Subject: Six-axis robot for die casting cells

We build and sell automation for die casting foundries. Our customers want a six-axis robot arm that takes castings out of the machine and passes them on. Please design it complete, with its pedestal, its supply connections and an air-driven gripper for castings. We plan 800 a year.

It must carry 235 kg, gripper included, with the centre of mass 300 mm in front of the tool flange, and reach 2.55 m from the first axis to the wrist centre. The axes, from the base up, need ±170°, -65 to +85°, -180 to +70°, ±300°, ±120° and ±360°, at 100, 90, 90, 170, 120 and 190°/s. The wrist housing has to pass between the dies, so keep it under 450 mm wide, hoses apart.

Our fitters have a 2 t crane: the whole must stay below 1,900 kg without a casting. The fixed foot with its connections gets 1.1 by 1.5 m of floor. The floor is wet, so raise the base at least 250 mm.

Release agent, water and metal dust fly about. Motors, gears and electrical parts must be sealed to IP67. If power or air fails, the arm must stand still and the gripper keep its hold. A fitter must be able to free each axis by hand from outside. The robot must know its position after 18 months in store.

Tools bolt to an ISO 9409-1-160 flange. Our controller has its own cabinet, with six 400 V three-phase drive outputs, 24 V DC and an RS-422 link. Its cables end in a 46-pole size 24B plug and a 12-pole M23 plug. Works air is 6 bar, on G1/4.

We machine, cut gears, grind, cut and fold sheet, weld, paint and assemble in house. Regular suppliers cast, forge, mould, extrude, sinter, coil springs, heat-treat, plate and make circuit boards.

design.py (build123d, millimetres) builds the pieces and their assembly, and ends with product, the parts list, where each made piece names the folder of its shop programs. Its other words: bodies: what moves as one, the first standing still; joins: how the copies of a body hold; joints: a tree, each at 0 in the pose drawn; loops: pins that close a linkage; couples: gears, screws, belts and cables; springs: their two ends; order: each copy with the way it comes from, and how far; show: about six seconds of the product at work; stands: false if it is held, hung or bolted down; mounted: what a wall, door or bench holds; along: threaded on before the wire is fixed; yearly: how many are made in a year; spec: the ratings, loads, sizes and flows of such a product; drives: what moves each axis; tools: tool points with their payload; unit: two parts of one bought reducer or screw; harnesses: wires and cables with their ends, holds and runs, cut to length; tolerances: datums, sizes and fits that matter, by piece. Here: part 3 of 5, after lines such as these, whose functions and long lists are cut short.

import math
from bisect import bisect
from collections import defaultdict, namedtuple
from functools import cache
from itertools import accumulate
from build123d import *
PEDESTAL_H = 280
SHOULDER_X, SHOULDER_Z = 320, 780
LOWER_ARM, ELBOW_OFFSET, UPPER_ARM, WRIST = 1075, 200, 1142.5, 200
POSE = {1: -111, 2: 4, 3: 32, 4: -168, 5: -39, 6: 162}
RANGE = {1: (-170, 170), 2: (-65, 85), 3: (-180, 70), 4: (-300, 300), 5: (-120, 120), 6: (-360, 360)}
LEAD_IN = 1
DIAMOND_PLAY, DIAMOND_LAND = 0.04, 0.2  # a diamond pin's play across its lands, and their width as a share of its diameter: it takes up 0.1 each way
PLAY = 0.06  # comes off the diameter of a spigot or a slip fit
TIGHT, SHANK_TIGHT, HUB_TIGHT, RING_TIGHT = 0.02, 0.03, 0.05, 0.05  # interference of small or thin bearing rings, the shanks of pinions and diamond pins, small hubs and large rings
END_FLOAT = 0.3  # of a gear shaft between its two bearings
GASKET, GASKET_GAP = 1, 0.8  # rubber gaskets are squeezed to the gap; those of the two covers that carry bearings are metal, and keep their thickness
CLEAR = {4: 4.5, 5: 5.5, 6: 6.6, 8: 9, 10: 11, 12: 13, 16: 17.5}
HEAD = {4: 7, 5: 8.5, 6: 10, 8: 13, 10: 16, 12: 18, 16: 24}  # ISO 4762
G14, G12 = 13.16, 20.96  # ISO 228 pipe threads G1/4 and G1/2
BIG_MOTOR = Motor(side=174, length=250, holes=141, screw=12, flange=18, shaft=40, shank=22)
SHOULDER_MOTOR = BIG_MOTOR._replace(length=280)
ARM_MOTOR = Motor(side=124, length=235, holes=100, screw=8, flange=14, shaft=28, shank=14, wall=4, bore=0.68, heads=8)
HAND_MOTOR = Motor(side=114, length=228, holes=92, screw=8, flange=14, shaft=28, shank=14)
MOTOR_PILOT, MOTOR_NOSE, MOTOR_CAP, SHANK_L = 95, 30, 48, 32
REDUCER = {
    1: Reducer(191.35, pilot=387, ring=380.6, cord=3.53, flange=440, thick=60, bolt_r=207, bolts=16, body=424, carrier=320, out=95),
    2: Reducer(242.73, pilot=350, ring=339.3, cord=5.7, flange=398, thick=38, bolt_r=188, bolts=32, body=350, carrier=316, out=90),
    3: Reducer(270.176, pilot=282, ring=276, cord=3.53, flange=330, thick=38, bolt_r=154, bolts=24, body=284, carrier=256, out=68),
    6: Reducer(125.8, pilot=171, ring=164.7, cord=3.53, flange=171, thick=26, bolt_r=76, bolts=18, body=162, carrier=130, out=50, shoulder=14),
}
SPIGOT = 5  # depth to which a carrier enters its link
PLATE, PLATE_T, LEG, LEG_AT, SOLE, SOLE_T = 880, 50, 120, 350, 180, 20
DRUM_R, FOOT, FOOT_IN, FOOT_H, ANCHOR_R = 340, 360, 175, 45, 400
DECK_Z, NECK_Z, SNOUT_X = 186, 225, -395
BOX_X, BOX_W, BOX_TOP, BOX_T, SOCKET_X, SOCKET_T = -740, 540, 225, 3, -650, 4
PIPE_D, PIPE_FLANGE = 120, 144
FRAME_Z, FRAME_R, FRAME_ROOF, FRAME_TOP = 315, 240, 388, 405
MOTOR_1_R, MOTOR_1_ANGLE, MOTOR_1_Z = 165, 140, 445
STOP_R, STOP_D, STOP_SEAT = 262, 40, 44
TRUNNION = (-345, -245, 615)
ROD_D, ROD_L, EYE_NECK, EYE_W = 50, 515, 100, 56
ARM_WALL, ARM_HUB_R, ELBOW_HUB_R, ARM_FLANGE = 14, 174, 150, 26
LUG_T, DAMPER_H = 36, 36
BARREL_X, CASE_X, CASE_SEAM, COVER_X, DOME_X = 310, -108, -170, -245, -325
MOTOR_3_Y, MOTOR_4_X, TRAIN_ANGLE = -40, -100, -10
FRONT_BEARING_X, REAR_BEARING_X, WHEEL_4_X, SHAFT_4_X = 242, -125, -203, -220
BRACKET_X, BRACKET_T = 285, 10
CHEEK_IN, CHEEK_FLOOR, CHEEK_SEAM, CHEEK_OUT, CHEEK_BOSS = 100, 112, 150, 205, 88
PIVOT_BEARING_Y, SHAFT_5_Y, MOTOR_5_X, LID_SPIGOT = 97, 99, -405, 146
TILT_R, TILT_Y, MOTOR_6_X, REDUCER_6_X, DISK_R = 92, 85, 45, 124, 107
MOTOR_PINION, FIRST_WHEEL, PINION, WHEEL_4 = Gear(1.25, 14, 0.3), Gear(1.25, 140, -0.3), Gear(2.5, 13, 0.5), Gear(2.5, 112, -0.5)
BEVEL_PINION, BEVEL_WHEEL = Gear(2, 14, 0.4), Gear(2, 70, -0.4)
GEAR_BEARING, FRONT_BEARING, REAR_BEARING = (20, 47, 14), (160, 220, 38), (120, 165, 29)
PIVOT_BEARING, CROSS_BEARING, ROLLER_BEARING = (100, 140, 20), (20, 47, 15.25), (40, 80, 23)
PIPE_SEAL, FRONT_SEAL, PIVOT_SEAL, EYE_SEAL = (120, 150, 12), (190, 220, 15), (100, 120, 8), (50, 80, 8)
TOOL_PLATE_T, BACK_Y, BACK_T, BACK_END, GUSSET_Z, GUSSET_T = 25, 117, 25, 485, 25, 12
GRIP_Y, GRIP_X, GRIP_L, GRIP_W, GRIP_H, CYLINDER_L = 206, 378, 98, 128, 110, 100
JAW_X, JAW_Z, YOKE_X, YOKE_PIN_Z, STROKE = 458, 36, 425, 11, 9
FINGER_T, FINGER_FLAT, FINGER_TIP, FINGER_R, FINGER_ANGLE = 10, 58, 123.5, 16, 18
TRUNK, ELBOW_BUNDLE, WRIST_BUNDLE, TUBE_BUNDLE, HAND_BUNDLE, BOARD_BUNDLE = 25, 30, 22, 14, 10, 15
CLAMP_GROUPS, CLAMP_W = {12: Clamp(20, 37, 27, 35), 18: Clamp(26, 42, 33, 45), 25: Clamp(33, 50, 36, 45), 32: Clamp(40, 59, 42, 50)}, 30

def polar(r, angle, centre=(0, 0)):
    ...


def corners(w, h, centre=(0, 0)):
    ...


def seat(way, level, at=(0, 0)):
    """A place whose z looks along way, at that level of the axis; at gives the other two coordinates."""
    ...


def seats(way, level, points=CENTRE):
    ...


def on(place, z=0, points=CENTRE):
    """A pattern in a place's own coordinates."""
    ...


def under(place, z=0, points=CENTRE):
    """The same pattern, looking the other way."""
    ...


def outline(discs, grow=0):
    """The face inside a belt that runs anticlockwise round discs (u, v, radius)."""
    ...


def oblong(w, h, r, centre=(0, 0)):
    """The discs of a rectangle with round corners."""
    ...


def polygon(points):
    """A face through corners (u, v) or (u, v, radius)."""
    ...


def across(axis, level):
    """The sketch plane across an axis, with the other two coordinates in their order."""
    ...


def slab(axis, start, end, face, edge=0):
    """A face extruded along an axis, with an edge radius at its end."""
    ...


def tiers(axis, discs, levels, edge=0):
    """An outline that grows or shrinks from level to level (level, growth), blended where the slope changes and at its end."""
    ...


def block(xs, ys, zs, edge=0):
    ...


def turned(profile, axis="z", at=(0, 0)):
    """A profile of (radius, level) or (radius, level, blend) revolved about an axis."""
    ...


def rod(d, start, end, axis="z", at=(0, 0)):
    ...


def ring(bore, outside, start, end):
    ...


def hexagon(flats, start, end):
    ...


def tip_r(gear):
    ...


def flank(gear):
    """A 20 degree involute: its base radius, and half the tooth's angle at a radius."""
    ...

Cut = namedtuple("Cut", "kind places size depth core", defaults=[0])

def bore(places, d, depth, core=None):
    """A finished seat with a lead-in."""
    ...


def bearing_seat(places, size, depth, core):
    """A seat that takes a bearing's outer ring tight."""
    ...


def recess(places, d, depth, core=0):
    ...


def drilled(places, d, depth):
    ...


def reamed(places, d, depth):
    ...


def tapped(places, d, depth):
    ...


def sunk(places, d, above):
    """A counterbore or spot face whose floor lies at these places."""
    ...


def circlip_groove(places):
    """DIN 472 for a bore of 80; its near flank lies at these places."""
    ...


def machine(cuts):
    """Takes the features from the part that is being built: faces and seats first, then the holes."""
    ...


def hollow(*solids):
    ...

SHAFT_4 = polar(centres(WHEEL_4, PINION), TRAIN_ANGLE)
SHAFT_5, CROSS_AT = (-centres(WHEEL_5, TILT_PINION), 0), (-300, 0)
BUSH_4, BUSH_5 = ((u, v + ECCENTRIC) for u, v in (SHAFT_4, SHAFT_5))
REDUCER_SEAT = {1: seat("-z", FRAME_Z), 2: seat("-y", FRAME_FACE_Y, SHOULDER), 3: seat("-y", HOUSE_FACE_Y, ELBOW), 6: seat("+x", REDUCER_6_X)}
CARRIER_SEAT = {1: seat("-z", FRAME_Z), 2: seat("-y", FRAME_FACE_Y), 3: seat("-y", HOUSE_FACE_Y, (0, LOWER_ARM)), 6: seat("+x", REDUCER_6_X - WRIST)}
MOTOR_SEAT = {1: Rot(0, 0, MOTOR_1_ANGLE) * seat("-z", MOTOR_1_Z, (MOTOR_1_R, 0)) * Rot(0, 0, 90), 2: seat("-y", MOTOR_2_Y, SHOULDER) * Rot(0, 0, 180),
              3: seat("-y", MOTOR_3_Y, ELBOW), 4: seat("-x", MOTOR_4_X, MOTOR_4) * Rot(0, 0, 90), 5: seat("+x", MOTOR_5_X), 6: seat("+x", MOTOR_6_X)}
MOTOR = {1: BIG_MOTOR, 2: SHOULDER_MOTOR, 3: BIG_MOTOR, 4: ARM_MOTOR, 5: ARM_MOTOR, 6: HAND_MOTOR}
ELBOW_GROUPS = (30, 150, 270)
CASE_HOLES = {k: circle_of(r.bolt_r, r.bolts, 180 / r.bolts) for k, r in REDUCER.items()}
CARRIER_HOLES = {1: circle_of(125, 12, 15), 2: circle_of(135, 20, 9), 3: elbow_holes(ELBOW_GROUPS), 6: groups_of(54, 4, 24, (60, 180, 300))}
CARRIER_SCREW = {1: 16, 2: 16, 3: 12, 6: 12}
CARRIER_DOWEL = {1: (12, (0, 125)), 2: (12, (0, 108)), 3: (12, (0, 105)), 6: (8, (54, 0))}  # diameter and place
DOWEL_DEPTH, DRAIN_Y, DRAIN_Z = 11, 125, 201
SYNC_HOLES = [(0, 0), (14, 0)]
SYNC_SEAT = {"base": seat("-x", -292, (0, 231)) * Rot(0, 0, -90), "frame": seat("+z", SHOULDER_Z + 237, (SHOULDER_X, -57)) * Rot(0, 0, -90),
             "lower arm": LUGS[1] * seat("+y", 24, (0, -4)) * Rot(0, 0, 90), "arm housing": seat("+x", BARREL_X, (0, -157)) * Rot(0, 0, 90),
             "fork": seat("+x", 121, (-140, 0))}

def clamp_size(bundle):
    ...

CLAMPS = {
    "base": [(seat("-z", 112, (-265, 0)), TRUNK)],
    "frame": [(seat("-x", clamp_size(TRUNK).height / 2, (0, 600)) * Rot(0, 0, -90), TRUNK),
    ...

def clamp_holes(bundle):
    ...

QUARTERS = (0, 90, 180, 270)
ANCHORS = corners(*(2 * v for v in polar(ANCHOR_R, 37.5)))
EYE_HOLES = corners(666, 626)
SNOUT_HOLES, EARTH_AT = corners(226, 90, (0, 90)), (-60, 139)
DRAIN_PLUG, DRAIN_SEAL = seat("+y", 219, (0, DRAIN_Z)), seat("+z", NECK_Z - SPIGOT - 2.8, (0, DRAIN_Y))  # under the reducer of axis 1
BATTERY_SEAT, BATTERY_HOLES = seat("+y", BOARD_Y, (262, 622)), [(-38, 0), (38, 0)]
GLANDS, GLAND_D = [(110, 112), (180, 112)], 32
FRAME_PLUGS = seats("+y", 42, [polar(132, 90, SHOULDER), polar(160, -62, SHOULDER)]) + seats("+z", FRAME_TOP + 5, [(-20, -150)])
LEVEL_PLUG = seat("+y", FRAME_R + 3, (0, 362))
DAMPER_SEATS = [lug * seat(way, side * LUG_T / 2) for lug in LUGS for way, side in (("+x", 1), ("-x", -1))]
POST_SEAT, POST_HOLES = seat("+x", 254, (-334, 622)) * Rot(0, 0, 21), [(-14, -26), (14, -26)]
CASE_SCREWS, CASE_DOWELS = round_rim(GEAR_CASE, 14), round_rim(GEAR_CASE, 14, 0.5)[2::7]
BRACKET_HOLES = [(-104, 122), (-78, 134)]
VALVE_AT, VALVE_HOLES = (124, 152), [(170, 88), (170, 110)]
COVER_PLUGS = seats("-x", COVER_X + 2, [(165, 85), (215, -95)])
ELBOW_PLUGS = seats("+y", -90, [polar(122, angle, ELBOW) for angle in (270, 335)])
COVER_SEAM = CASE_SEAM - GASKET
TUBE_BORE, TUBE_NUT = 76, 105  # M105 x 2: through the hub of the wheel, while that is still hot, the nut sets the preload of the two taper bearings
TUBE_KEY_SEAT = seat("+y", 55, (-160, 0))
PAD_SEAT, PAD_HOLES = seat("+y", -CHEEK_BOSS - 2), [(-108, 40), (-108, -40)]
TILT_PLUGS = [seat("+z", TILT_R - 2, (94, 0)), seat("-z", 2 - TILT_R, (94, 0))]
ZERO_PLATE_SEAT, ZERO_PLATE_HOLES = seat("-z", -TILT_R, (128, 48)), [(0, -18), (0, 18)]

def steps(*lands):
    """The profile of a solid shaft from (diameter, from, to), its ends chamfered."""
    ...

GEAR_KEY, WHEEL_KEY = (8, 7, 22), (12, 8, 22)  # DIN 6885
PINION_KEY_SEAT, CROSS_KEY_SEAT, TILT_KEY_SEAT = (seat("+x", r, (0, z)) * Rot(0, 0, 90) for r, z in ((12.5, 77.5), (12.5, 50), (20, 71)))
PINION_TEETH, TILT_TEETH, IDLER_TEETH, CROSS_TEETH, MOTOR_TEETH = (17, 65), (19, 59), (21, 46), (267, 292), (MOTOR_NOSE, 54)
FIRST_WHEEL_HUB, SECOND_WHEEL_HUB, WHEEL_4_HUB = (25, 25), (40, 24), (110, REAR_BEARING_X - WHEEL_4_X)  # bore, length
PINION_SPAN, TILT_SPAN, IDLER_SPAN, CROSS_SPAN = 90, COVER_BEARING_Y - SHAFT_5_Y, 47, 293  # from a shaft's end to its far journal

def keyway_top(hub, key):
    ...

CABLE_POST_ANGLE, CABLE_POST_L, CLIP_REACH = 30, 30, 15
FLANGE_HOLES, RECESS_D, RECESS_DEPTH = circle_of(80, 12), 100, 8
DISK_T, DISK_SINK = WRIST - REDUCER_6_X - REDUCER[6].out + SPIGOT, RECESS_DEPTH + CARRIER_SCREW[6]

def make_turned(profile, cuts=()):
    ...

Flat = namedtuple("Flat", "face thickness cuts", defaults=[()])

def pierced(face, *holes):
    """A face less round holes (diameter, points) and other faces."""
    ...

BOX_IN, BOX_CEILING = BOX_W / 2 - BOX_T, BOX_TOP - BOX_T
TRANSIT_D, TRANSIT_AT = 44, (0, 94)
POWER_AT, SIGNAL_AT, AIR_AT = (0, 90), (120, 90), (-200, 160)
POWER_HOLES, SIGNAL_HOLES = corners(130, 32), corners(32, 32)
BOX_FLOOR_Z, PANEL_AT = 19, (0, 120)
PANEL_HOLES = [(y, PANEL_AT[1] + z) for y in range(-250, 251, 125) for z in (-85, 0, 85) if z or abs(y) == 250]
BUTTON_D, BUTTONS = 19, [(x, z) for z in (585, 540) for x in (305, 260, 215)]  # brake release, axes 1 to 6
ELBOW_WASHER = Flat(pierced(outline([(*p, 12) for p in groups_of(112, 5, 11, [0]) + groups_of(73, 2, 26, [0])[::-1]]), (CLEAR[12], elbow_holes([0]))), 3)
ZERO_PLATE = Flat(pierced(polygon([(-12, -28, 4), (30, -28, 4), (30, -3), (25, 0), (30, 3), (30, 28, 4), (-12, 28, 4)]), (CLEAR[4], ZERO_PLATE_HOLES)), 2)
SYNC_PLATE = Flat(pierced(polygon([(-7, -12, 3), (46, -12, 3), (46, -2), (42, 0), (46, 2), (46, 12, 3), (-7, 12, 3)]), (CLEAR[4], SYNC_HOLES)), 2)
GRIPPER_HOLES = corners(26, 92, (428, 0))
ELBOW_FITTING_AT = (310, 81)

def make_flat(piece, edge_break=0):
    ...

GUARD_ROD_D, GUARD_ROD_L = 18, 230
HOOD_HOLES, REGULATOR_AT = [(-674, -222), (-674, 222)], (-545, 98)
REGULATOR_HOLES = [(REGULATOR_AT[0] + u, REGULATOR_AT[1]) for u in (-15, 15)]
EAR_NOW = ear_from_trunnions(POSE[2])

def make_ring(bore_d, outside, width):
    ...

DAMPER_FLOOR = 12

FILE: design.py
def make_damper():
    with BuildPart() as damper:
        add(tiers("z", oblong(40, 54, 9), [(0, 0), (DAMPER_H, -5)], 3))
        hollow(turned([(0, 0), (4.7, 0), (4.95, DAMPER_FLOOR), (8, DAMPER_FLOOR), (9, DAMPER_H), (0, DAMPER_H)]))
    return damper.part


# Its ends are hollowed to the tilt housing's flank, which meets them two degrees beyond the range
PAD_PLAN, PAD_H, PAD_FLOOR = oblong(54, 124, 5, (-109, 0)), 16, 10


def make_wrist_damper():
    flanks = [PAD_SEAT.inverse() * Rot(0, side * (RANGE[5][1] + 2), 0) * rod(2 * TILT_R, 0, WRIST, "x") for side in (1, -1)]
    screw_room = turned([(0, 0), (3.75, 0), (3.95, PAD_FLOOR), (6, PAD_FLOOR), (6.5, PAD_H), (0, PAD_H)])
    with BuildPart() as damper:
        add(tiers("z", PAD_PLAN, [(0, 0), (PAD_H, -0.5)]))
        hollow(*flanks, *(Pos(*p) * screw_room for p in PAD_HOLES))
    return damper.part


# ---------------------------------------------------------------- Milled pieces

GUARD_BLOCK = Flat(outline(oblong(54, 80, 3)), 32, [drilled(seats("+z", 32, POST_HOLES), CLEAR[8], 33), sunk(seats("+y", 0, [(0, 16)]), GUARD_ROD_D + 0.2, 40)])
EYE_BEARING_Z = (EYE_W - ROLLER_BEARING[2]) / 2
EYE_PLUGS = [seat("+y", 52, (0, EYE_W / 2)), seat("-y", -52, (0, EYE_W / 2))]  # grease goes in at one and out at the other
ROD_EYE = Flat(Face(Wire([Edge.make_three_point_arc(polar(52, -135), (52, 0), polar(52, 135)), Edge.make_tangent_arc(polar(52, 135), (-1, -1), (-67.6, 24)),
                          *Wire.make_polygon([(-67.6, 24), (-EYE_NECK, 24), (-EYE_NECK, -24), (-67.6, -24)], close=False).edges(),
                          Edge.make_tangent_arc(polar(52, -135), (-1, 1), (-67.6, -24))])), EYE_W,
               [bearing_seat(seats("+z", EYE_W), ROLLER_BEARING, EYE_W - EYE_BEARING_Z, 0), recess(seats("+z", EYE_BEARING_Z), 72, 9),
                circlip_groove(seats("+z", EYE_W - EYE_BEARING_Z + 2.65)), bore(seats("-z", 0), EYE_SEAL[1], EYE_SEAL[2] + 1, 0),
                tapped(seats("-x", -EYE_NECK, [(0, EYE_W / 2)]), 30, 38), tapped(EYE_PLUGS, 6, 15)])
TOOL_SCREWS, TOOL_FLOOR = [FLANGE_HOLES[k] for k in (2, 4, 5, 7, 8, 10)], 15
TOOL_PLATE = Flat(Face(Wire.make_circle(DISK_R)), TOOL_PLATE_T,
                  [sunk(seats("+z", TOOL_FLOOR, TOOL_SCREWS), 20, TOOL_PLATE_T - TOOL_FLOOR), drilled(seats("+z", TOOL_FLOOR, TOOL_SCREWS), CLEAR[12], TOOL_FLOOR + 1),
                   bore(seats("-z", 0), RECESS_D, 6, 0), reamed(seats("-z", 0, FLANGE_HOLES[:1]), 12, 12)])
RING_NOSE = RECESS_DEPTH - 1
CENTRING_RING_PROFILE = [(49, -RING_NOSE), (50 - PLAY / 2, LEAD_IN - RING_NOSE), (50 - PLAY / 2, 0), (50.04, 0.5), (50.04, 5), (49, 6), (40, 6),
                         (40, -RING_NOSE)]  # ISO 9409-1

# The gripper's body stands on its cylinder: z runs along axis 6, x along the jaws' pins.
CYLINDER_HOLES = corners(89, 89)  # ISO 21287, bore 100
SIDE_PLATE_HOLES = corners(106, 62, (0, 51))
JAW_PINS = [(side * JAW_Z, JAW_X - GRIP_X) for side in (1, -1)]
GRIPPER_BODY_CUTS = [
    recess(seats("-z", 0), 32, 23), tapped(seats("-z", 0, CYLINDER_HOLES), 8, 14),
    reamed(seats("+x", GRIP_W / 2, JAW_PINS), 12 - TIGHT, GRIP_W + 1),
    tapped(seats("-x", -GRIP_W / 2, [(z, x - GRIP_X) for x, z in GRIPPER_HOLES]), 10, 18),
    tapped(seats("+y", GRIP_H / 2, SIDE_PLATE_HOLES) + seats("-y", -GRIP_H / 2, SIDE_PLATE_HOLES), 5, 7.5),
]
GRIPPER_SLOT = Cut("flat", seats("+z", GRIP_L), (72, GRIP_H + 30), GRIP_L - 22)
GRIPPER_BODY = Flat(outline(oblong(GRIP_W, GRIP_H, 2)), GRIP_L, [GRIPPER_SLOT, *GRIPPER_BODY_CUTS])
SIDE_PLATE = Flat(pierced(outline(oblong(GRIP_W - 4, 86, 4, (0, 51))), (CLEAR[5], SIDE_PLATE_HOLES)), 4)
LEVER_W, YOKE_W, YOKE_L = 40, 70, 43
YOKE_PINS = [(side * YOKE_PIN_Z, JAW_X - YOKE_X) for side in (1, -1)]
YOKE = Flat(outline(oblong(YOKE_W, 42, 2)), YOKE_L,
            [Cut("flat", seats("+z", YOKE_L), (LEVER_W + 0.4, 72), 28), sunk(seats("+z", 7), 20, 8), drilled(seats("+z", 7), CLEAR[12], 8),
             reamed(seats("+x", YOKE_W / 2, YOKE_PINS), 10 - TIGHT, YOKE_W + 1)])

# A lever lies about its pivot, x toward the jaw and y outward; its fork takes the yoke's pin.
BAR_X, BAR_Y, BAR_W, BAR_T, BAR_L = 45, 20, 38, 16, 146
BAR_SCREWS, FINGER_SCREWS = [(0, 10), (0, 30)], [(0, 69), (0, 103)]
JAW_LEVER = Flat(polygon([(-12, 12, 11), (-12, -14, 12), (-10, -33, 2), (-5.05, -33), (-5.05, -18, 4.5), (5.05, -18, 4.5), (5.05, -33), (11, -33, 2),
                          (12, -8, 6), (88, -8, 6), (88, BAR_Y, 6), (25, BAR_Y, 2), (19, 12, 6)]), LEVER_W,
                 [reamed(seats("+z", LEVER_W), 12.05, LEVER_W + 1), drilled(seats("+y", BAR_Y, [(BAR_X, v) for _, v in BAR_SCREWS]), CLEAR[8], 29)])
JAW_BAR = Flat(outline(oblong(BAR_W, BAR_L, 4, (0, BAR_L / 2))), BAR_T,
               [tapped(seats("+z", BAR_T, BAR_SCREWS), 8, BAR_T + 3), tapped(seats("+z", BAR_T, FINGER_SCREWS), 10, BAR_T + 3)])

# A finger lies as its bar does; the tip's outline starts behind the bend.
FINGER_EDGES = (52, 120)
FINGER_ROOT = pierced(polygon([(-BAR_W / 2, FINGER_EDGES[0], 4), (FINGER_FLAT - BAR_W / 2, FINGER_EDGES[0]), (FINGER_FLAT - BAR_W / 2, FINGER_EDGES[1]),
                               (-48, FINGER_EDGES[1] - 4, 8), (-48, 92, 8), (-BAR_W / 2, 92, 5)]), (CLEAR[10], FINGER_SCREWS))
FINGER_END = pierced(polygon([(0, FINGER_EDGES[0]), (FINGER_TIP, FINGER_EDGES[0], 4), (FINGER_TIP, FINGER_EDGES[1], 4), (112, FINGER_EDGES[1], 5), (112, 152, 5),
                              (80, 152, 5), (80, FINGER_EDGES[1], 5), (0, FINGER_EDGES[1])]), (15, [(48, v) for _, v in FINGER_SCREWS]))


def make_front_finger():
    bend = Pos(FINGER_FLAT - BAR_W / 2, 0, -FINGER_R)
    with BuildPart() as finger:
        extrude(FINGER_ROOT, FINGER_T, dir=(0, 0, 1))
        strip = across("x", 0) * polygon(corners(FINGER_EDGES[1] - FINGER_EDGES[0], FINGER_T, (sum(FINGER_EDGES) / 2, FINGER_R + FINGER_T / 2)))
        add(bend * Solid.revolve(strip, FINGER_ANGLE, Axis.Y))
        add(bend * Rot(0, FINGER_ANGLE, 0) * slab("z", FINGER_R, FINGER_R + FINGER_T, FINGER_END))
    return finger.part


def make_rear_finger():
    with BuildPart() as finger:
        add(make_front_finger())
        mirror(about=Plane.XZ, mode=Mode.REPLACE)
    return finger.part


def make_guard_block():
    return make_flat(GUARD_BLOCK)


def make_rod_eye():
    return make_flat(ROD_EYE)


def make_tool_plate():
    return make_flat(TOOL_PLATE)


def make_centring_ring():
    return make_turned(CENTRING_RING_PROFILE)


def make_gripper_body():
    return make_flat(GRIPPER_BODY)


def make_side_plate():
    return make_flat(SIDE_PLATE)


def make_yoke():
    return make_flat(YOKE)


def make_jaw_lever():
    return make_flat(JAW_LEVER)

def make_jaw_bar():
    return make_flat(JAW_BAR)


# ---------------------------------------------------------------- Bought: servo motors

MOTOR_SOCKETS = ((28, -8), (16, 22))  # diameter and offset: power with brake, and resolver


def motor_section(motor):
    """A square with a groove at each corner for the flange screws."""
    s, r = motor.side / 2, HEAD[motor.screw] / 2
    n = motor.holes / 2 - r - 1
    corner = [(s, n - 10), (s - 6, n), (n, n, r), (n, s - 6), (n - 10, s)]
    return polygon([(*tuple(Vector(p[:2]).rotate(Axis.Z, turn))[:2], *p[2:]) for turn in QUARTERS for p in corner])


def motor_levels(motor):
    """The bore of the shell, the two ends of the stator, and the joint between shell and cover."""
    joint = MOTOR_CAP - motor.length
    return motor.side - 2 * motor.wall, -motor.flange - 10, joint + 46, joint


def make_motor_shell(motor):
    inside, front, _, joint = motor_levels(motor)
    r = (MOTOR_PILOT - PLAY) / 2
    with BuildPart() as shell:
        extrude(pierced(outline(oblong(motor.side, motor.side, 12)), (CLEAR[motor.screw], corners(motor.holes, motor.holes))), motor.flange, dir=(0, 0, -1))
        add(slab("z", -motor.flange, joint, motor_section(motor)))
        add(turned([(0, 0), (r, 0), (r, 3), (45, 3), (45, 7), (r, 7), (r, 9), (r - 1, 10), (0, 10)]))
        hollow(rod(inside, front + 8, joint), rod(motor.shaft + 0.1, front, 10))
    return shell.part


def make_motor_cover(motor, socket):
    inside, _, _, joint = motor_levels(motor)
    with BuildPart() as cover:
        add(slab("z", joint, -motor.length + 2, motor_section(motor)))
        add(turned([(0, -motor.length), (motor.side / 5, -motor.length), (motor.side / 2 - 8, 2 - motor.length), (0, 2 - motor.length)]))
        add({"side": [rod(d, 0, motor.side / 2 + 12, "x", (v, joint - MOTOR_CAP / 2)) for d, v in MOTOR_SOCKETS],
             "end": [rod(d, -motor.length - 6, joint, at=(0, v)) for d, v in MOTOR_SOCKETS],
             "duct": slab("y", -30, 30, polygon([(50, 2 - motor.length), (84, 6 - motor.length, 8), (84, joint, 8), (72, -112), (motor.side / 2, -112),
                                                 (motor.side / 2, joint), (50, joint)]))}[socket])
        hollow(rod(inside, joint, 8 - motor.length))
    return cover.part


def make_stator(motor):
    inside, front, rear, _ = motor_levels(motor)
    r, gap, low, high = inside / 2, motor.bore * inside / 2, rear + motor.heads, front - motor.heads
    return make_turned([(gap, low), (gap + 3, low), (gap + 3, rear, 4), (r - 4, rear, 4), (r - 4, low), (r, low),
                        (r, high), (r - 4, high), (r - 4, front, 4), (gap + 3, front, 4), (gap + 3, high), (gap, high)])


def make_brake(motor):
    inside, _, _, joint = motor_levels(motor)
    return make_turned([(motor.shaft / 2 + 0.05, joint), (inside / 2, joint), (inside / 2, joint + 40), (motor.shaft / 2 + 0.05, joint + 40)])


def make_resolver(motor):
    joint = motor_levels(motor)[3]
    return make_turned([(10.3, joint - 26), (26, joint - 26), (26, joint), (10.3, joint)])


def make_rotor(motor):
    inside, front, rear, joint = motor_levels(motor)
    r, core, low, high = motor.shaft / 2, motor.bore * inside / 2 - 0.8, rear + motor.heads, front - motor.heads
    return make_turned([(0, joint - 26), (10, joint - 26), (10, joint + 0.1), (r, joint + 0.1), (r, low), (core, low), (core, high), (r + 5, high),
                        (r + 5, front + 7.9), (r, front + 7.9), (r, MOTOR_NOSE), (motor.shank / 2, MOTOR_NOSE), (motor.shank / 2, MOTOR_NOSE - SHANK_L), (0, MOTOR_NOSE - SHANK_L)])


# ---------------------------------------------------------------- Bought: reducers

INPUT_GEAR = {1: (41, 100), 2: (40, 205), 3: (40, 205), 6: (20, 115)}  # diameter, and reach from the motor's flange
RING_Z = {1: -12, 2: -12, 3: -12, 6: 10}


def carrier_threads(axis):
    return [tapped(seats("+z", REDUCER[axis].out, CARRIER_HOLES[axis]), CARRIER_SCREW[axis], 2 * CARRIER_SCREW[axis] + 4)]


def make_reducer_case(axis):
    size = REDUCER[axis]
    r, front, screw = size.carrier / 2 + 0.1, size.out - 8, 8 if axis == 6 else 12
    rear = (size.pilot - PLAY) / 2 if size.pilot < size.flange else r + 2
    with BuildPart() as case:
        add(turned([(r - 8, -24), (rear - 1, -24), (rear, -22), (rear, 0), ((size.flange - PLAY) / 2, 0), ((size.flange - PLAY) / 2, size.thick), (size.body / 2, size.thick),
                    (size.body / 2, front, 3), (r, front), (r, size.shoulder), (r - 16, size.shoulder), (r - 16, -4), (r - 8, -4)]))
        hollow(ring(size.pilot - 1.7 * size.cord, size.pilot + 2, *(RING_Z[axis] + side * (size.cord / 2 + 0.24) for side in (-1, 1))))
        machine([sunk(seats("+z", size.thick, CASE_HOLES[axis]), HEAD[screw] + 1.5, 60), recess(seats("+z", size.thick, CASE_HOLES[axis]), CLEAR[screw], size.thick)])
    return case.part


def make_reducer_carrier(axis):
    # Solid behind its face, but for the central bore and the passage through which axis 1 drains
    size = REDUCER[axis]
    r = (size.carrier - PLAY) / 2
    with BuildPart() as carrier:
        add(turned([(0, -22), (r - 8, -22), (r - 8, -4.1), (r - 16, -4.1), (r - 16, size.shoulder + 0.1), (r, size.shoulder + 0.1),
                    (r, size.out - 1), (r - 1, size.out), (0, size.out)]))
        if axis == 1:
            hollow(rod(PIPE_D + 6, -30, size.out), rod(160.2, -30, 0), rod(172.2, -8.1, 0.1), rod(16, -30, size.out, at=(0, -DRAIN_Y)))
        else:
            hollow(rod(INPUT_GEAR[axis][0] + 2, -30, size.out - 10))
        machine([*carrier_threads(axis), reamed(seats("+z", size.out, [CARRIER_DOWEL[axis][1]]), CARRIER_DOWEL[axis][0], DOWEL_DEPTH - 1)])
    return carrier.part


def make_centre_gear():
    r = MOTOR_1_R - INPUT_GEAR[1][0] / 2 - 0.5
    return make_turned([(63, -56), (r, -56), (r, -30), (80, -30), (80, -8), (86, -8), (86, 0), (63, 0)])


def make_input_gear(axis):
    d, reach = INPUT_GEAR[axis]
    return make_turned(steps((MOTOR[axis].shank + SHANK_TIGHT, MOTOR_NOSE - SHANK_L + 1, MOTOR_NOSE), (d, MOTOR_NOSE, reach)))


BEVEL_TOE = 0.72  # share of the cone's length at which the teeth end


def bevel_teeth(gear, mate, apex):
    """Round a cone with its apex on z: the corners (radius, level) of the toothed rim from heel to toe, and the gaps."""
    cone, r, tip = math.atan2(gear.teeth, mate.teeth), gear.module * gear.teeth / 2, Vector(0, 0, apex)
    virtual = gear._replace(teeth=gear.teeth / math.cos(cone))
    heel, outward = Vector(r, 0, apex - r / math.tan(cone)), Vector(math.cos(cone), 0, math.sin(cone))
    at = lambda u, v, share: tip + (heel + outward * (u - r / math.cos(cone)) + Vector(0, v) - tip) * share
    half, crown = flank(virtual)[1], tip_r(virtual)
    root = crown - 2.25 * gear.module
    side = [polar(rho, 180 / virtual.teeth - half(rho)) for rho in (root + gear.module * 0.3 * k for k in range(9))]
    section = [*side, (crown + 2 * gear.module, 0), *((u, -v) for u, v in side[::-1])]
    gap = Solid.make_loft([Wire.make_polygon([at(*p, share) for p in section]) for share in (1.03, BEVEL_TOE - 0.03)], ruled=True)
    edge = [at(u, 0, share) for u, share in ((root - 1, 1), (crown, 1), (crown, BEVEL_TOE), (root - 1, BEVEL_TOE))]
    return [(p.X, p.Z) for p in edge], [Rot(0, 0, 360 * k / gear.teeth) * gap for k in range(gear.teeth)]


def make_bevel_pinion():
    shank, (edge, gaps) = (ARM_MOTOR.shank + SHANK_TIGHT) / 2, bevel_teeth(BEVEL_PINION, BEVEL_WHEEL, CROSS_AT[0] - MOTOR_5_X)
    with BuildPart() as pinion:
        add(turned([(0, -1), (shank, -1), (shank, MOTOR_NOSE), (10, MOTOR_NOSE), *edge, (0, edge[-1][1])]))
        hollow(*gaps)
    return pinion.part


def make_bevel_wheel():
    bore_r, (edge, gaps) = (25 - HUB_TIGHT) / 2, bevel_teeth(BEVEL_WHEEL, BEVEL_PINION, CHEEK_FLOOR - 2)
    with BuildPart() as wheel:
        add(turned([(bore_r, 14), (14, 14), (18, 20), (24, 60), (62, 76), *edge, (44, 74), (bore_r, 74)]))
        hollow(block((0, keyway_top(FIRST_WHEEL_HUB, GEAR_KEY)), (-4, 4), (14, 74)), *gaps)
    return wheel.part


# ---------------------------------------------------------------- Bought: standard parts, fittings and the gripper's cylinder

def make_screw(d, length):
    with BuildPart() as screw:
        add(turned([(0, -length), (d / 2 - 0.6, -length), (d / 2, 0.6 - length), (d / 2, 0), (HEAD[d] / 2, 0), (HEAD[d] / 2, 0.9 * d), (0.44 * HEAD[d], d), (0, d)]))
        hollow(hexagon(0.8 * d, 0.45 * d, d))
    return screw.part


COVER_WASHER = 1.6


def make_cover_screw(length):
    with BuildPart() as screw:
        add([Pos(0, 0, COVER_WASHER) * make_screw(8, length), rod(15, 0, COVER_WASHER)])
    return screw.part


def make_grease_plug():
    with BuildPart() as plug:
        add(turned([(0, -8), (2.4, -8), (3, -7.4), (3, 0), (0, 0)]))
        hollow(hexagon(3, -3, 0))
    return plug.part


def make_grease_nipple():
    with BuildPart() as nipple:
        add([rod(6, -5.5, 0), hexagon(7, 0, 3), turned([(0, 3), (2.4, 3), (2.4, 6), (3.25, 7.5), (2.4, 10), (0, 10)])])
    return nipple.part


CABLE_POST_THREADS = [tapped(seats("+z", CABLE_POST_L), 6, 12)]
CLIP_EYE = seat("+y", 0, (CLIP_REACH, 7))


def make_cable_post():
    with BuildPart() as post:
        add([rod(6, -8, 0), hexagon(10, 0, CABLE_POST_L)])
        machine(CABLE_POST_THREADS)
    return post.part


def make_cable_clip():
    with BuildPart() as clip:
        add([block((-7, CLIP_REACH), (-6, 6), (0, 1.6)), CLIP_EYE * rod(HAND_BUNDLE + 6, -7.5, 7.5)])
        hollow(rod(CLEAR[6], 0, 2), CLIP_EYE * rod(HAND_BUNDLE, -8, 8))
    return clip.part


def make_release_button():
    # The button lies sunk in its guard collar, and is drawn in one with it
    return make_turned([(0, -26), (8, -26), (8, -14), (BUTTON_D / 2, -14), (BUTTON_D / 2, 0), (14, 0), (14, 10, 1), (11, 10), (11, 3), (8, 3), (8, 6, 1), (0, 6)])


def make_button_screw():
    return make_turned([(0, -20), (3, -20), (3, 0), (5.25, 0), (4.75, 1.3), (2.2, 3.3), (0, 3.3)])


def make_anchor_bolt():
    with BuildPart() as bolt:
        add([rod(24, -90, 0), hexagon(36, 0, 15)])
    return bolt.part


def make_eye_bolt():
    with BuildPart() as bolt:
        add([rod(16, -27, 0), turned([(0, 0), (17.5, 0), (17.5, 5), (9, 14), (0, 14)]), Solid.make_torus(24.5, 7, Plane.XZ.shift_origin((0, 0, 34)))])
    return bolt.part


def make_oil_plug(d):
    with BuildPart() as plug:
        add([rod(d, -12, 0), rod(d + 6, 0, 4)])
        hollow(hexagon(round(d / 2), -3, 4))
    return plug.part


def make_race(size, outer):
    split = size[0] + 0.7 * (size[1] - size[0])
    return make_ring(split + 0.1, *size[1:]) if outer else make_ring(size[0], split, size[2])


def make_roller_race(outer):
    """NJ 204: the inner ring has its rib at z = 0, and slides out of the rollers, which stay in the outer ring."""
    if outer:
        return make_turned([(19, 0), (23.5, 0), (23.5, 14), (19, 14), (19, 11.5), (13.27, 11.5), (13.27, 2.52), (19, 2.52)])
    return make_turned([(10, 0), (14.85, 0), (14.85, 2.5), (13.25, 2.5), (13.25, 12.5), (12.75, 14), (10, 14)])


def make_taper_race(outer):
    """30204: the cone with its rollers, and the cup."""
    if outer:
        return make_turned([(20.82, 3.25), (23.5, 3.25), (23.5, CROSS_BEARING[2]), (18.06, CROSS_BEARING[2])])
    return make_turned([(10, 0), (16.5, 0), (16.5, 2), (21.09, 2), (18.33, 14), (10, 14)])


def make_lip_seal(size):
    r, out, w = size[0] / 2, size[1] / 2, size[2]
    return make_turned([(r, 1), (r + 2, 1), (r + 3, w - 2), (out - 2, w - 2), (out - 2, 0), (out, 0), (out, w), (r + 1, w), (r, 3)])


def make_o_ring(inside, cord):
    with BuildPart() as seal:
        Torus((inside + cord) / 2, cord / 2)
    return seal.part


def make_key(key):
    w, h, length = key
    with BuildPart() as part:
        with BuildSketch(Plane.XY.offset(-0.6 * h)):
            SlotOverall(length, w)
        extrude(amount=h)
    return part.part


def make_pin(d, length):
    return make_turned(steps((d, 0, length)))


def make_diamond_pin(d, length):
    """A round shank, and a head that is relieved along x and bears on two lands"""
    head, land = d - DIAMOND_PLAY, DIAMOND_LAND * d / 2
    edge = math.sqrt((head / 2) ** 2 - land ** 2)
    relief = polygon([(land, d), (land, edge), (0.35 * d, 0), (land, -edge), (land, -d), (d, -d), (d, d)])
    with BuildPart() as pin:
        add(turned(steps((d + SHANK_TIGHT, 0, length / 2), (head, length / 2, length))))
        hollow(*(Rot(0, 0, turn) * slab("z", length / 2, length, relief) for turn in (0, 180)))
    return pin.part


def make_circlip():
    with BuildPart() as clip:
        add(ring(71, 83.5, 0, 2.5))
        hollow(block((0, 50), (-8, 8), (0, 3)))
    return clip.part


def make_lock_nut():
    with BuildPart() as nut:
        add(turned([(TUBE_NUT / 2, 0), (63, 0), (70, 4), (70, 18), (TUBE_NUT / 2, 18)]))
        with PolarLocations(70, 4):
            Box(10, 12, 40, mode=Mode.SUBTRACT)
    return nut.part


def make_clamp(bundle):
    size = clamp_size(bundle)
    with BuildPart() as clamp:
        extrude(pierced(outline(oblong(CLAMP_W, size.length, 5)), (CLEAR[6], clamp_holes(bundle))), size.height, dir=(0, 0, 1))
        hollow(rod(bundle, -CLAMP_W / 2, CLAMP_W / 2, "x", (0, size.height / 2)))
    return clamp.part


def make_power_socket():
    with BuildPart() as socket:
        extrude(pierced(outline(oblong(140, 43, 4)), (CLEAR[4], POWER_HOLES)), 4, dir=(0, 0, 1))
        add([slab("z", 4, 28, outline(oblong(120, 43, 5))), slab("z", 0, -16, outline(oblong(111, 34, 4)))])
        hollow(slab("z", 14, 28, outline(oblong(112, 35, 3))))
    return socket.part


def make_signal_socket():
    with BuildPart() as socket:
        extrude(pierced(outline(oblong(42, 42, 5)), (CLEAR[4], SIGNAL_HOLES)), 4, dir=(0, 0, 1))
        add(rod(26, -16, 22))
        hollow(rod(21, 10, 22))
    return socket.part


def make_air_bulkhead():
    with BuildPart() as union:
        add([rod(G14, -16, 0), hexagon(19, 0, 7), rod(15, 7, 20)])
    return union.part


def make_nut(d, flats, height):
    with BuildPart() as nut:
        add(hexagon(flats, 0, height))
        hollow(rod(d, 0, height))
    return nut.part


def make_cable_transit():
    r, waist = TRUNK / 2, TRANSIT_D / 2 + 1
    return make_turned([(r, -14), (26, -14), (26, -BOX_T), (waist, -BOX_T), (waist, 0), (28, 0), (28, 10, 3), (r, 10, 2)])


def make_grommet():
    r, waist = BOARD_BUNDLE / 2, GLAND_D / 2 + 1.5
    return make_turned([(r, -22), (19, -22), (19, -18), (waist, -18), (waist, 0), (21, 0), (21, 4, 2), (r, 4, 2)])


def make_tube_grommet():
    r = TUBE_BORE / 2
    return make_turned([(r - 4, -16), (r + 1, -16), (r + 1, 0), (46, 0), (46, 4, 2), (r - 5, 4, 5)])


def make_cap(bore_d, height):
    # A steel cup in an oversize rubber coat, drawn solid at the size of its bore
    return make_pin(bore_d, height)


def make_battery():
    with BuildPart() as pack:
        extrude(pierced(outline(oblong(88, 36, 4)), (CLEAR[4], BATTERY_HOLES)), 3, dir=(0, 0, 1))
        add(slab("z", 3, 38, outline(oblong(64, 36, 6)), 4))
    return pack.part


REGULATOR_THREADS = [tapped(seats("-z", 0, [(-15, 0), (15, 0)]), 6, 12)]


def make_regulator():
    with BuildPart() as regulator:
        add(block((-27, 27), (-36, 30), (0, 54), 5))
        add(turned([(0, -128), (8, -128), (8, -118), (19, -112, 6), (21, -36), (25, -36), (25, 48), (19, 54), (19, 60), (21, 60), (20, 94, 4), (0, 94)], "y", (0, 27)))
        add([rod(42, 54, 74, at=(0, -10)), rod(18, -56, 56, "x", (0, 27)), *(rod(16, -22, 10, "y", (u, 27)) for u in (-50, 50))])
        hollow(rod(36, 72, 74, at=(0, -10)))
        machine(REGULATOR_THREADS)
    return regulator.part


VALVE_L, VALVE_OUT, VALVE_IN = 128, (124, 182), (124, 138)


def make_valve_box():
    with BuildPart() as box:
        add(slab("z", 0, VALVE_L, outline(oblong(64, 116, 4, VALVE_AT)), 2))
        extrude(pierced(outline(oblong(40, 42, 5, (162, 99))), (CLEAR[6], VALVE_HOLES)), 6, dir=(0, 0, 1))
        add([Pos(*p) * solid for p in (VALVE_OUT, VALVE_IN) for solid in (hexagon(30, VALVE_L, VALVE_L + 8), rod(26, VALVE_L + 8, VALVE_L + 20))])
    return box.part


def make_conduit_elbow():
    with BuildPart() as elbow:
        add([rod(18, -128, -12), rod(G12, -12, 0), turned([(0, 0), (17, 0), (17, 40, 14), (0, 40)]), rod(30, 0, 52, "x", (0, 23)), seat("+x", 28, (0, 23)) * hexagon(36, 0, 15)])
    return elbow.part


CONDUIT_D, RING_EYE = 24, Plane((8, 11, 62), z_dir=(-0.35, -0.8, 0.45)).location


def make_conduit_ring():
    with BuildPart() as holder:
        add([rod(10, -25, 42), hexagon(17, 0, 8)])
        add(RING_EYE * turned([(CONDUIT_D / 2, -13, 3), (33, -13, 12), (33, 13, 12), (CONDUIT_D / 2, 13, 3)]))
    return holder.part


def make_air_elbow():
    with BuildPart() as elbow:
        add([rod(G14, -9, 0), hexagon(19, 0, 7), turned([(0, 7), (8, 7), (8, 27, 4), (0, 27)]), rod(12, 0, 24, "x", (0, 18)), seat("+x", 12, (0, 18)) * hexagon(15, 0, 9)])
    return elbow.part


AIR_PORTS = seats("+y", GRIP_H / 2, [(0, -78), (0, -22)])
CYLINDER_THREADS, PISTON_ROD_THREADS = [tapped(AIR_PORTS, G14, 11)], [tapped(seats("+z", YOKE_X - GRIP_X), 12, 22)]


def make_cylinder():
    with BuildPart() as cylinder:
        extrude(pierced(outline(oblong(116, GRIP_H, 9)), (CLEAR[8], CYLINDER_HOLES)), CYLINDER_L, dir=(0, 0, -1))
        add(block((-13, 13), (-GRIP_H / 2 - 18, -50), (-88, -12), 2))  # its check valves keep the grip when the air fails
        hollow(rod(100, -70, -40 + STROKE), rod(25, -40, 0))
        hollow(*(block((u - 2.5, u + 2.5), (v - 5, v + 5), (-CYLINDER_L, 0)) for u, v in corners(38, GRIP_H)))  # sensor grooves
        machine([sunk(seats("-z", 9 - CYLINDER_L, CYLINDER_HOLES), 14, 9), *CYLINDER_THREADS])
    return cylinder.part


def make_cylinder_rod():
    return make_turned([(0, -70), (49.95, -70), (49.95, -40), (12.45, -40), (12.45, YOKE_X - GRIP_X), (0, YOKE_X - GRIP_X)], PISTON_ROD_THREADS)


# ---------------------------------------------------------------- The links in their pose

LINK = {"base": Pos(0, 0, PEDESTAL_H)}
LINK["frame"] = LINK["base"] * Rot(0, 0, POSE[1])
LINK["lower arm"] = LINK["frame"] * Pos(SHOULDER_X, 0, SHOULDER_Z) * Rot(0, POSE[2], 0)
LINK["arm housing"] = LINK["lower arm"] * Pos(0, 0, LOWER_ARM) * Rot(0, POSE[3], 0) * Pos(0, 0, ELBOW_OFFSET)
LINK["tube"] = LINK["arm housing"] * Rot(POSE[4], 0, 0)
LINK["fork"] = LINK["tube"] * Pos(UPPER_ARM, 0, 0)
LINK["tilt"] = LINK["fork"] * Rot(0, POSE[5], 0)
LINK["tool"] = LINK["tilt"] * Pos(WRIST, 0, 0) * Rot(POSE[6], 0, 0)
LINK["gripper"] = LINK["tool"] * seat("+x", GRIP_X, (GRIP_Y, 0))
LINK["cradle"] = LINK["frame"] * Pos(*TRUNNION)
LINK["balancer"] = LINK["cradle"] * Rot(0, -math.degrees(math.atan2(EAR_NOW[1], EAR_NOW[0])), 0)
LINK["bracket"] = LINK["rear cover"] = LINK["arm housing"]
BODY_OF = {"fork": "tube", "gripper": "tool", "cradle": "frame", "bracket": "arm housing", "rear cover": "arm housing"}
MOTOR_LINK = {1: "frame", 2: "frame", 3: "arm housing", 4: "arm housing", 5: "fork", 6: "tilt"}
CARRIER_LINK = {1: "base", 2: "lower arm", 3: "lower arm", 6: "tool"}
MOTOR_NAME = {BIG_MOTOR: "Big motor", SHOULDER_MOTOR: "Shoulder motor", ARM_MOTOR: "Arm motor", HAND_MOTOR: "Hand motor"}
REGULATOR_SEAT = seat("-y", -BOX_W / 2, REGULATOR_AT)
CONDUIT_SEAT = seat("+z", GUSSET_Z + GUSSET_T, ELBOW_FITTING_AT) * Rot(0, 0, 207)


def point(link, *at):
    return tuple((LINK[link] * Pos(*at)).position)


def way(link, *direction):
    return tuple(Vector(point(link, *direction)) - LINK[link].position)


def meshing(driver, turn, driven, toward):
    """The turn of a gear that lies toward that angle from its driver."""
    return toward + 180 + 180 / driven.teeth + (toward - turn) * driver.teeth / driven.teeth


# ---------------------------------------------------------------- Copies and their order of assembly

PLACES, BODIES, PLACE_OF, CLAMP_COPIES, MOTOR_COPIES, JOINS = defaultdict(list), defaultdict(list), {}, {}, {}, []


def fit(piece, link, places=Pos(), body=None):
    """Places copies of a piece on a link and gives their names."""
    names = []
    for place in places if isinstance(places, list) else [places]:
        PLACES[piece].append(LINK[link] * place)
        names.append(f"{piece}-{len(PLACES[piece])}")
        PLACE_OF[names[-1]] = PLACES[piece][-1]
    BODIES[body or BODY_OF.get(link, link)] += names
    return names


def put(names, travel, side=None, **joins):
    """A step of assembly: the copies come from their own +z, from -z if travel is negative, or from side."""
    JOINS.extend([name, other, how] for how, others in joins.items() for name in names for other in ([others] if isinstance(others, str) else others))
    return {"put": names, "from": side or tuple(Plane(PLACE_OF[names[0]]).z_dir * math.copysign(1, travel)), "travel": abs(travel)}


def screws(d, length, link, places, body=None, travel=None):
    # Class 12.9, tightened to torque, with locking compound on the thread
    return put(fit(f"Screw M{d}x{length}", link, places, body), travel or length + d + 5)


def cover_screws(length, link, places):
    # Class 8.8 at 22 N m, on captive washers; the metal gasket is laid in with flange sealant on both faces
    return put(fit(f"Cover screw M8x{length}", link, places), length + 15)


def aside(name, steps_of_group, side, travel):
    return [{"group": name, "steps": steps_of_group}, {"put": ["@" + name], "from": side, "travel": travel}]


def bearing(kind, link, place, inner_body, outer_body=None, shaft=None, housing=None, end_float=0):
    place = place[0] if isinstance(place, list) else place
    inner, outer = fit(kind + " inner ring", link, place, inner_body), fit(kind + " outer ring", link, on(place, end_float), outer_body)
    JOINS.extend([race[0], other, "press"] for race, other in ((inner, shaft), (outer, housing)) if other)
    return inner + outer


def o_ring(piece, link, place, body=None):
    # "opened": an O-ring is stretched into its groove, and a circlip is squeezed into its own
    return {"put": fit(piece, link, place, body), "in_place": "opened"}


def clamps(link):
    # Clamps and grommets are split, and are closed round the harness as it is laid; here each is one piece, fitted before it
    CLAMP_COPIES[link] = [copy for place, bundle in CLAMPS[link] for copy in fit(f"Cable clamp {bundle}", link, place)]
    return [step for copy, (place, bundle) in zip(CLAMP_COPIES[link], CLAMPS[link]) for step in
            (put([copy], 150), screws(6, clamp_size(bundle).screw, link, on(place, clamp_size(bundle).height, clamp_holes(bundle))))]


def sync_plate(link):
    return [put(fit("Sync plate", link, SYNC_SEAT[link]), 20), screws(4, 8, link, on(SYNC_SEAT[link], SYNC_PLATE.thickness, SYNC_HOLES))]


def diamond_pin(size, link, place, locator, host):
    """Pressed into host with its relief toward the pilot or round dowel at locator, so that it only clocks the joint."""
    toward = (place.inverse() * locator).position
    return put(fit(f"Diamond pin {size}", link, place * Rot(0, 0, math.degrees(math.atan2(toward.Y, toward.X)))), 30, press=host)


def dowel_pair(size, link, places, host):
    return [put(fit(f"Dowel {size}", link, places[0]), 30, press=host), diamond_pin(size, link, places[1], places[0], host)]


def carrier_pin(axis, host):
    """It is pressed into the bare link on the bench, so that no force goes through the reducer's bearings."""
    d, at = CARRIER_DOWEL[axis]
    return diamond_pin(f"{d}x20", CARRIER_LINK[axis], under(CARRIER_SEAT[axis], REDUCER[axis].out + 10, [at])[0], CARRIER_SEAT[axis], host)


def plugs(piece, link, places):
    return [put(fit(piece, link, place), 20) for place in places]


def reducer(axis):
    size, link, place = REDUCER[axis], MOTOR_LINK[axis], REDUCER_SEAT[axis]
    unit = fit(f"Reducer {axis} case", link, place) + fit(f"Reducer {axis} carrier", CARRIER_LINK[axis], CARRIER_SEAT[axis])
    unit += fit("Reducer 1 centre gear", link, place, "centre gear") if axis == 1 else []
    seals = [put(fit("Bonded seal", link, on(place, size.thick, CASE_HOLES[axis])), 40)] if axis == 6 else []  # its screws stand inside the O-ring
    return [*aside(f"reducer {axis}", [{"put": unit}, o_ring(f"Reducer {axis} seal", link, on(place, RING_Z[axis]))], tuple(Plane(PLACE_OF[unit[0]]).z_dir), 200),
            *seals, screws(*{1: (12, 80), 6: (8, 40)}.get(axis, (12, 60)), link, on(place, size.thick + (1 if seals else 0), CASE_HOLES[axis]))]


def motor(axis, pinion, turn=0):
    size, link, place, rotor = MOTOR[axis], MOTOR_LINK[axis], MOTOR_SEAT[axis], f"rotor {axis}"
    name = MOTOR_NAME[size]
    parts = ("shell", "stator", "brake", "resolver", "end cover" if axis == 5 else "cover")
    unit = [copy for part in parts for copy in fit(f"{name} {part}", link, place)] + fit(f"{name} rotor", link, place, rotor)
    MOTOR_COPIES[axis] = dict(zip((*parts, "rotor"), unit))
    # "press": the pinion is shrunk in. Cooled in liquid nitrogen it slides into the shaft, so the motor's bearings take no force
    group = [{"put": unit}, o_ring("Motor seal", link, on(place, 5)), put(fit(pinion, link, place * Rot(0, 0, turn), rotor), 40, press=unit[-1])]
    return [*aside(f"motor {axis}", group, tuple(-Plane(PLACE_OF[unit[0]]).z_dir), 420),
            screws(size.screw, {12: 35, 8: 25}[size.screw], link, under(place, -size.flange, corners(size.holes, size.holes)), travel=size.length + 30)]


def shaft_bearings(kind, link, place, span, body, shaft, housings, floats=(0, 0)):
    """A gear shaft's two separable bearings: the steps that shrink their warmed inner rings on it, and their outer rings."""
    pairs = [bearing(kind, link, shoulder, body, shaft=shaft, housing=housing, end_float=end_float)
             for shoulder, housing, end_float in zip((under(place, GEAR_BEARING[2]), on(place, span)), housings, floats)]
    return [put([inner], 20) for inner, _ in pairs], [[outer] for _, outer in pairs]


def pedestal():
    group = [{"put": fit("Pedestal plate", "base", Pos(0, 0, -PLATE_T))}]
    for u, v in corners(2 * LEG_AT, 2 * LEG_AT):
        leg = fit("Pedestal leg", "base", Pos(u, v, SOLE_T - PEDESTAL_H))
        group += [put(leg, -30, weld="Pedestal plate-1"), put(fit("Pedestal sole", "base", Pos(u, v, -PEDESTAL_H) * Rot(0, 0, 90)), -30, weld=leg)]
    return [{"group": "pedestal", "steps": group}, {"put": ["@pedestal"]}]


def foot():
    pipe = Pos(0, 0, NECK_Z - SPIGOT)
    group = [{"put": fit("Frame", "frame")},
             put(fit("Pipe seal", "frame", Pos(0, 0, FRAME_ROOF + 1)), -110, press="Frame-1"),
             *reducer(1),
             *aside("cable pipe", [{"put": fit("Cable pipe", "base", pipe)}, o_ring("Pipe foot seal", "base", on(pipe, 8))], (0, 0, -1), 220),
             put(fit("Stop pin", "frame", Pos(STOP_R, 0, FRAME_Z + STOP_SEAT)), -100),
             *aside("base", [{"put": fit("Base", "base")}, carrier_pin(1, "Base-1"), put(fit("Drain seal", "base", on(DRAIN_SEAL, 1.4)), 20),
                             *plugs("Small oil plug", "base", [DRAIN_PLUG]), *sync_plate("base")], (0, 0, -1), 100),
             screws(16, 60, "base", on(CARRIER_SEAT[1], FRAME_Z - DECK_Z, CARRIER_HOLES[1])),
             *clamps("base"), *clamps("frame"), *plugs("Oil plug", "frame", [*FRAME_PLUGS, LEVEL_PLUG]), *sync_plate("frame")]
    return [*aside("foot", group, (0, 0, 1), 100),
            put(fit("Anchor washer", "base", seats("+z", FOOT_H - 2, ANCHORS)), 100),
            put(fit("Anchor bolt", "base", seats("+z", FOOT_H + 2, ANCHORS)), 110),
            put(fit("Eye bolt", "base", seat("+z", FOOT_H, EYE_HOLES[2]) * Rot(0, 0, 20)), 60)]


def service_box():
    box = [{"put": fit("Box hood", "base")}, put(fit("Box wall", "base", seat("+x", SNOUT_X - BOX_T)), 20, weld="Box hood-1"),
           put(fit("Box floor", "base", Pos(0, 0, BOX_FLOOR_Z - BOX_T)), -290, weld=["Box hood-1", "Box wall-1"]),
           put(fit("Box frame", "base", seat("+x", SOCKET_X + SOCKET_T + GASKET_GAP)), -110, weld=["Box hood-1", "Box floor-1"]),
           put(fit("Cable transit", "base", seat("+x", SNOUT_X, TRANSIT_AT)), 25),
           put(fit("Air regulator", "base", REGULATOR_SEAT), 30),
           {"put": fit("Screw M6x12", "base", seats("+y", -BOX_IN, REGULATOR_HOLES)), "path": [(0, 60, 0), (-250, 0, 0)]}]
    return [*aside("service box", box, (-1, 0, 0), 100),
            {"put": fit("Screw M10x20", "base", seats("-x", SNOUT_X - BOX_T, SNOUT_HOLES)), "path": [(-40, 0, 0), (0, 0, 30), (-330, 0, 0)]},
            put(fit("Earth screw", "base", seat("-x", SNOUT_X - BOX_T - 1, EARTH_AT)), 25)]  # over the earth lead's ring


def socket_plate():
    power, signal = seat("-x", SOCKET_X, POWER_AT), seat("-x", SOCKET_X, SIGNAL_AT)
    plate = [{"put": fit("Socket plate", "base", seat("+x", SOCKET_X))},
             put(fit("Power socket", "base", power), 40), put(fit("Signal socket", "base", signal), 40),
             screws(4, 8, "base", on(power, 4, POWER_HOLES) + on(signal, 4, SIGNAL_HOLES)),
             put(fit("Air bulkhead", "base", seat("-x", SOCKET_X, AIR_AT)), 40), put(fit("Bulkhead nut", "base", seat("+x", SOCKET_X + SOCKET_T, AIR_AT)), 20)]
    return [put(fit("Panel gasket", "base", seat("+x", SOCKET_X + SOCKET_T - (GASKET - GASKET_GAP) / 2)), -110),
            *aside("socket plate", plate, (-1, 0, 0), 130), screws(6, 12, "base", seats("-x", SOCKET_X, PANEL_HOLES))]


def lower_arm():
    link = "lower arm"
    guard = [{"put": fit("Guard block", link, POST_SEAT)}, put(fit("Guard rod", link, POST_SEAT * seat("+y", 0, (0, 16))), 50, weld="Guard block-1")]
    group = [{"put": fit("Lower arm", link)}, carrier_pin(2, "Lower arm-1"), carrier_pin(3, "Lower arm-1"),
             *(step for place in DAMPER_SEATS for step in
               (put(fit("Damper", link, place), 20), put(fit("Damper sleeve", link, place), 40), screws(8, 25, link, on(place, DAMPER_FLOOR)))),
             *aside("cable guard", guard, way(link, 1, 0, 0), 60), screws(8, 45, link, on(POST_SEAT, GUARD_BLOCK.thickness, POST_HOLES)),
             *clamps(link), *sync_plate(link)]
    return [*reducer(2), *aside("lower arm", group, way(link, 0, -1, 0), 300),
            screws(16, 50, link, on(CARRIER_SEAT[2], REDUCER[2].out + ARM_FLANGE, CARRIER_HOLES[2]))]


SHAFT_4_TURN = meshing(WHEEL_4, POSE[4], PINION, TRAIN_ANGLE)

def upper_arm():
    link, back = "arm housing", way("arm housing", -1, 0, 0)
    shaft = seat("+x", SHAFT_4_X, SHAFT_4) * Rot(0, 0, SHAFT_4_TURN)
    bushes = fit("Eccentric bush", link, [seat("+x", SHAFT_4_X + z, BUSH_4) for z in (0, PINION_SPAN)])
    inner_rings, outer_rings = shaft_bearings("Gear bearing", link, shaft, PINION_SPAN, "shaft 4", "Pinion shaft-1", bushes, (END_FLOAT, 0))
    pinion = [{"put": fit("Pinion shaft", link, shaft, "shaft 4")}, put(fit("Gear key", link, shaft * PINION_KEY_SEAT, "shaft 4"), 20),
              put(fit("First wheel", link, on(shaft, PINION_TEETH[1]), "shaft 4"), 50, press="Pinion shaft-1"), *inner_rings]
    cover = [{"put": fit("Rear cover", link)}, put(bushes[:1], 60, press="Rear cover-1"), put(outer_rings[0], -60), *clamps("rear cover"),
             put(fit("Pivot seal", link, seat("-x", DOME_X + PIVOT_SEAL[2] + 1)), 20, press="Rear cover-1"), *plugs("Oil plug", link, COVER_PLUGS)]
    group = [{"put": fit("Arm housing", link)}, *clamps(link), *sync_plate(link),
             put(bearing("Front bearing", link, seat("+x", FRONT_BEARING_X), "tube", shaft="Tube shaft-1", housing="Arm housing-1"), 80),
             put(fit("Front seal", link, seat("+x", BARREL_X - FRONT_SEAL[2] - 2)), 30, press="Arm housing-1"),
             put(fit("Tube shaft", "tube"), 650, way(link, 1, 0, 0)),
             put(bearing("Rear bearing", link, seat("+x", REAR_BEARING_X), "tube", shaft="Tube shaft-1", housing="Arm housing-1"), -240),
             put(bushes[1:], -220, press="Arm housing-1"), put(outer_rings[1], -220),
             {"put": fit("Tube key", "tube", TUBE_KEY_SEAT), "path": [way("tube", 0, 14, 0), way("tube", -210, 0, 0)]},
             *aside("shaft 4", pinion, back, 220),
             put(fit("Tube wheel", "tube", seat("+x", WHEEL_4_X)), -210, press="Tube shaft-1"),
             put(fit("Lock nut", "tube", seat("-x", WHEEL_4_X)), 150),
             *dowel_pair("8x20", link, seats("-x", CASE_SEAM + 10, CASE_DOWELS), "Arm housing-1"),
             put(fit("Case gasket", link, seat("+x", COVER_SEAM)), -170),
             *aside("rear cover", cover, back, 170), cover_screws(50, link, seats("-x", CASE_SEAM - 36, CASE_SCREWS)),
             put(fit("Tube grommet", "tube", seat("-x", DOME_X)), 25, press="Tube shaft-1"),
             *reducer(3), *plugs("Oil plug", link, ELBOW_PLUGS),
             *aside("cable bracket", [{"put": fit("Cable bracket", link, seat("+x", BRACKET_X))}, *clamps("bracket")], way(link, 0, -0.6, 0.8), 150),
             screws(10, 25, link, seat("+x", BRACKET_X + BRACKET_T, BRACKET_HOLES[0])),
             put(fit("Conduit ring", link, seat("+x", BRACKET_X + BRACKET_T, BRACKET_HOLES[1])), 30),
             put(fit("Valve box", link, seat("+x", CASE_X)), 130, way(link, 0, 0, 1)), screws(6, 12, link, seats("+x", CASE_X + 6, VALVE_HOLES)), *clamps("tube")]
    floor = CARRIER_SEAT[3] * Pos(0, 0, REDUCER[3].out + ARM_FLANGE)
    return [*aside("upper arm", group, way(link, 0, 1, 0), 300),
            put(fit("Elbow washer", "lower arm", [floor * Rot(0, 0, turn) for turn in ELBOW_GROUPS]), 130),
            screws(12, 50, "lower arm", on(floor, ELBOW_WASHER.thickness, CARRIER_HOLES[3]))]


def tilt_unit():
    disk = [{"put": fit("Turning disk", "tool", seat("+x", 0))}, carrier_pin(6, "Turning disk-1")]
    return [{"put": fit("Tilt housing", "tilt")}, *reducer(6), *aside("turning disk", disk, way("tool", 1, 0, 0), 30),
            screws(12, 30, "tool", seats("+x", -DISK_SINK, CARRIER_HOLES[6])), *motor(6, "Reducer 6 input gear"), *plugs("Small oil plug", "tilt", TILT_PLUGS),
            put(fit("Zero plate", "tilt", ZERO_PLATE_SEAT), 30), screws(4, 8, "tilt", on(ZERO_PLATE_SEAT, ZERO_PLATE.thickness, ZERO_PLATE_HOLES))]
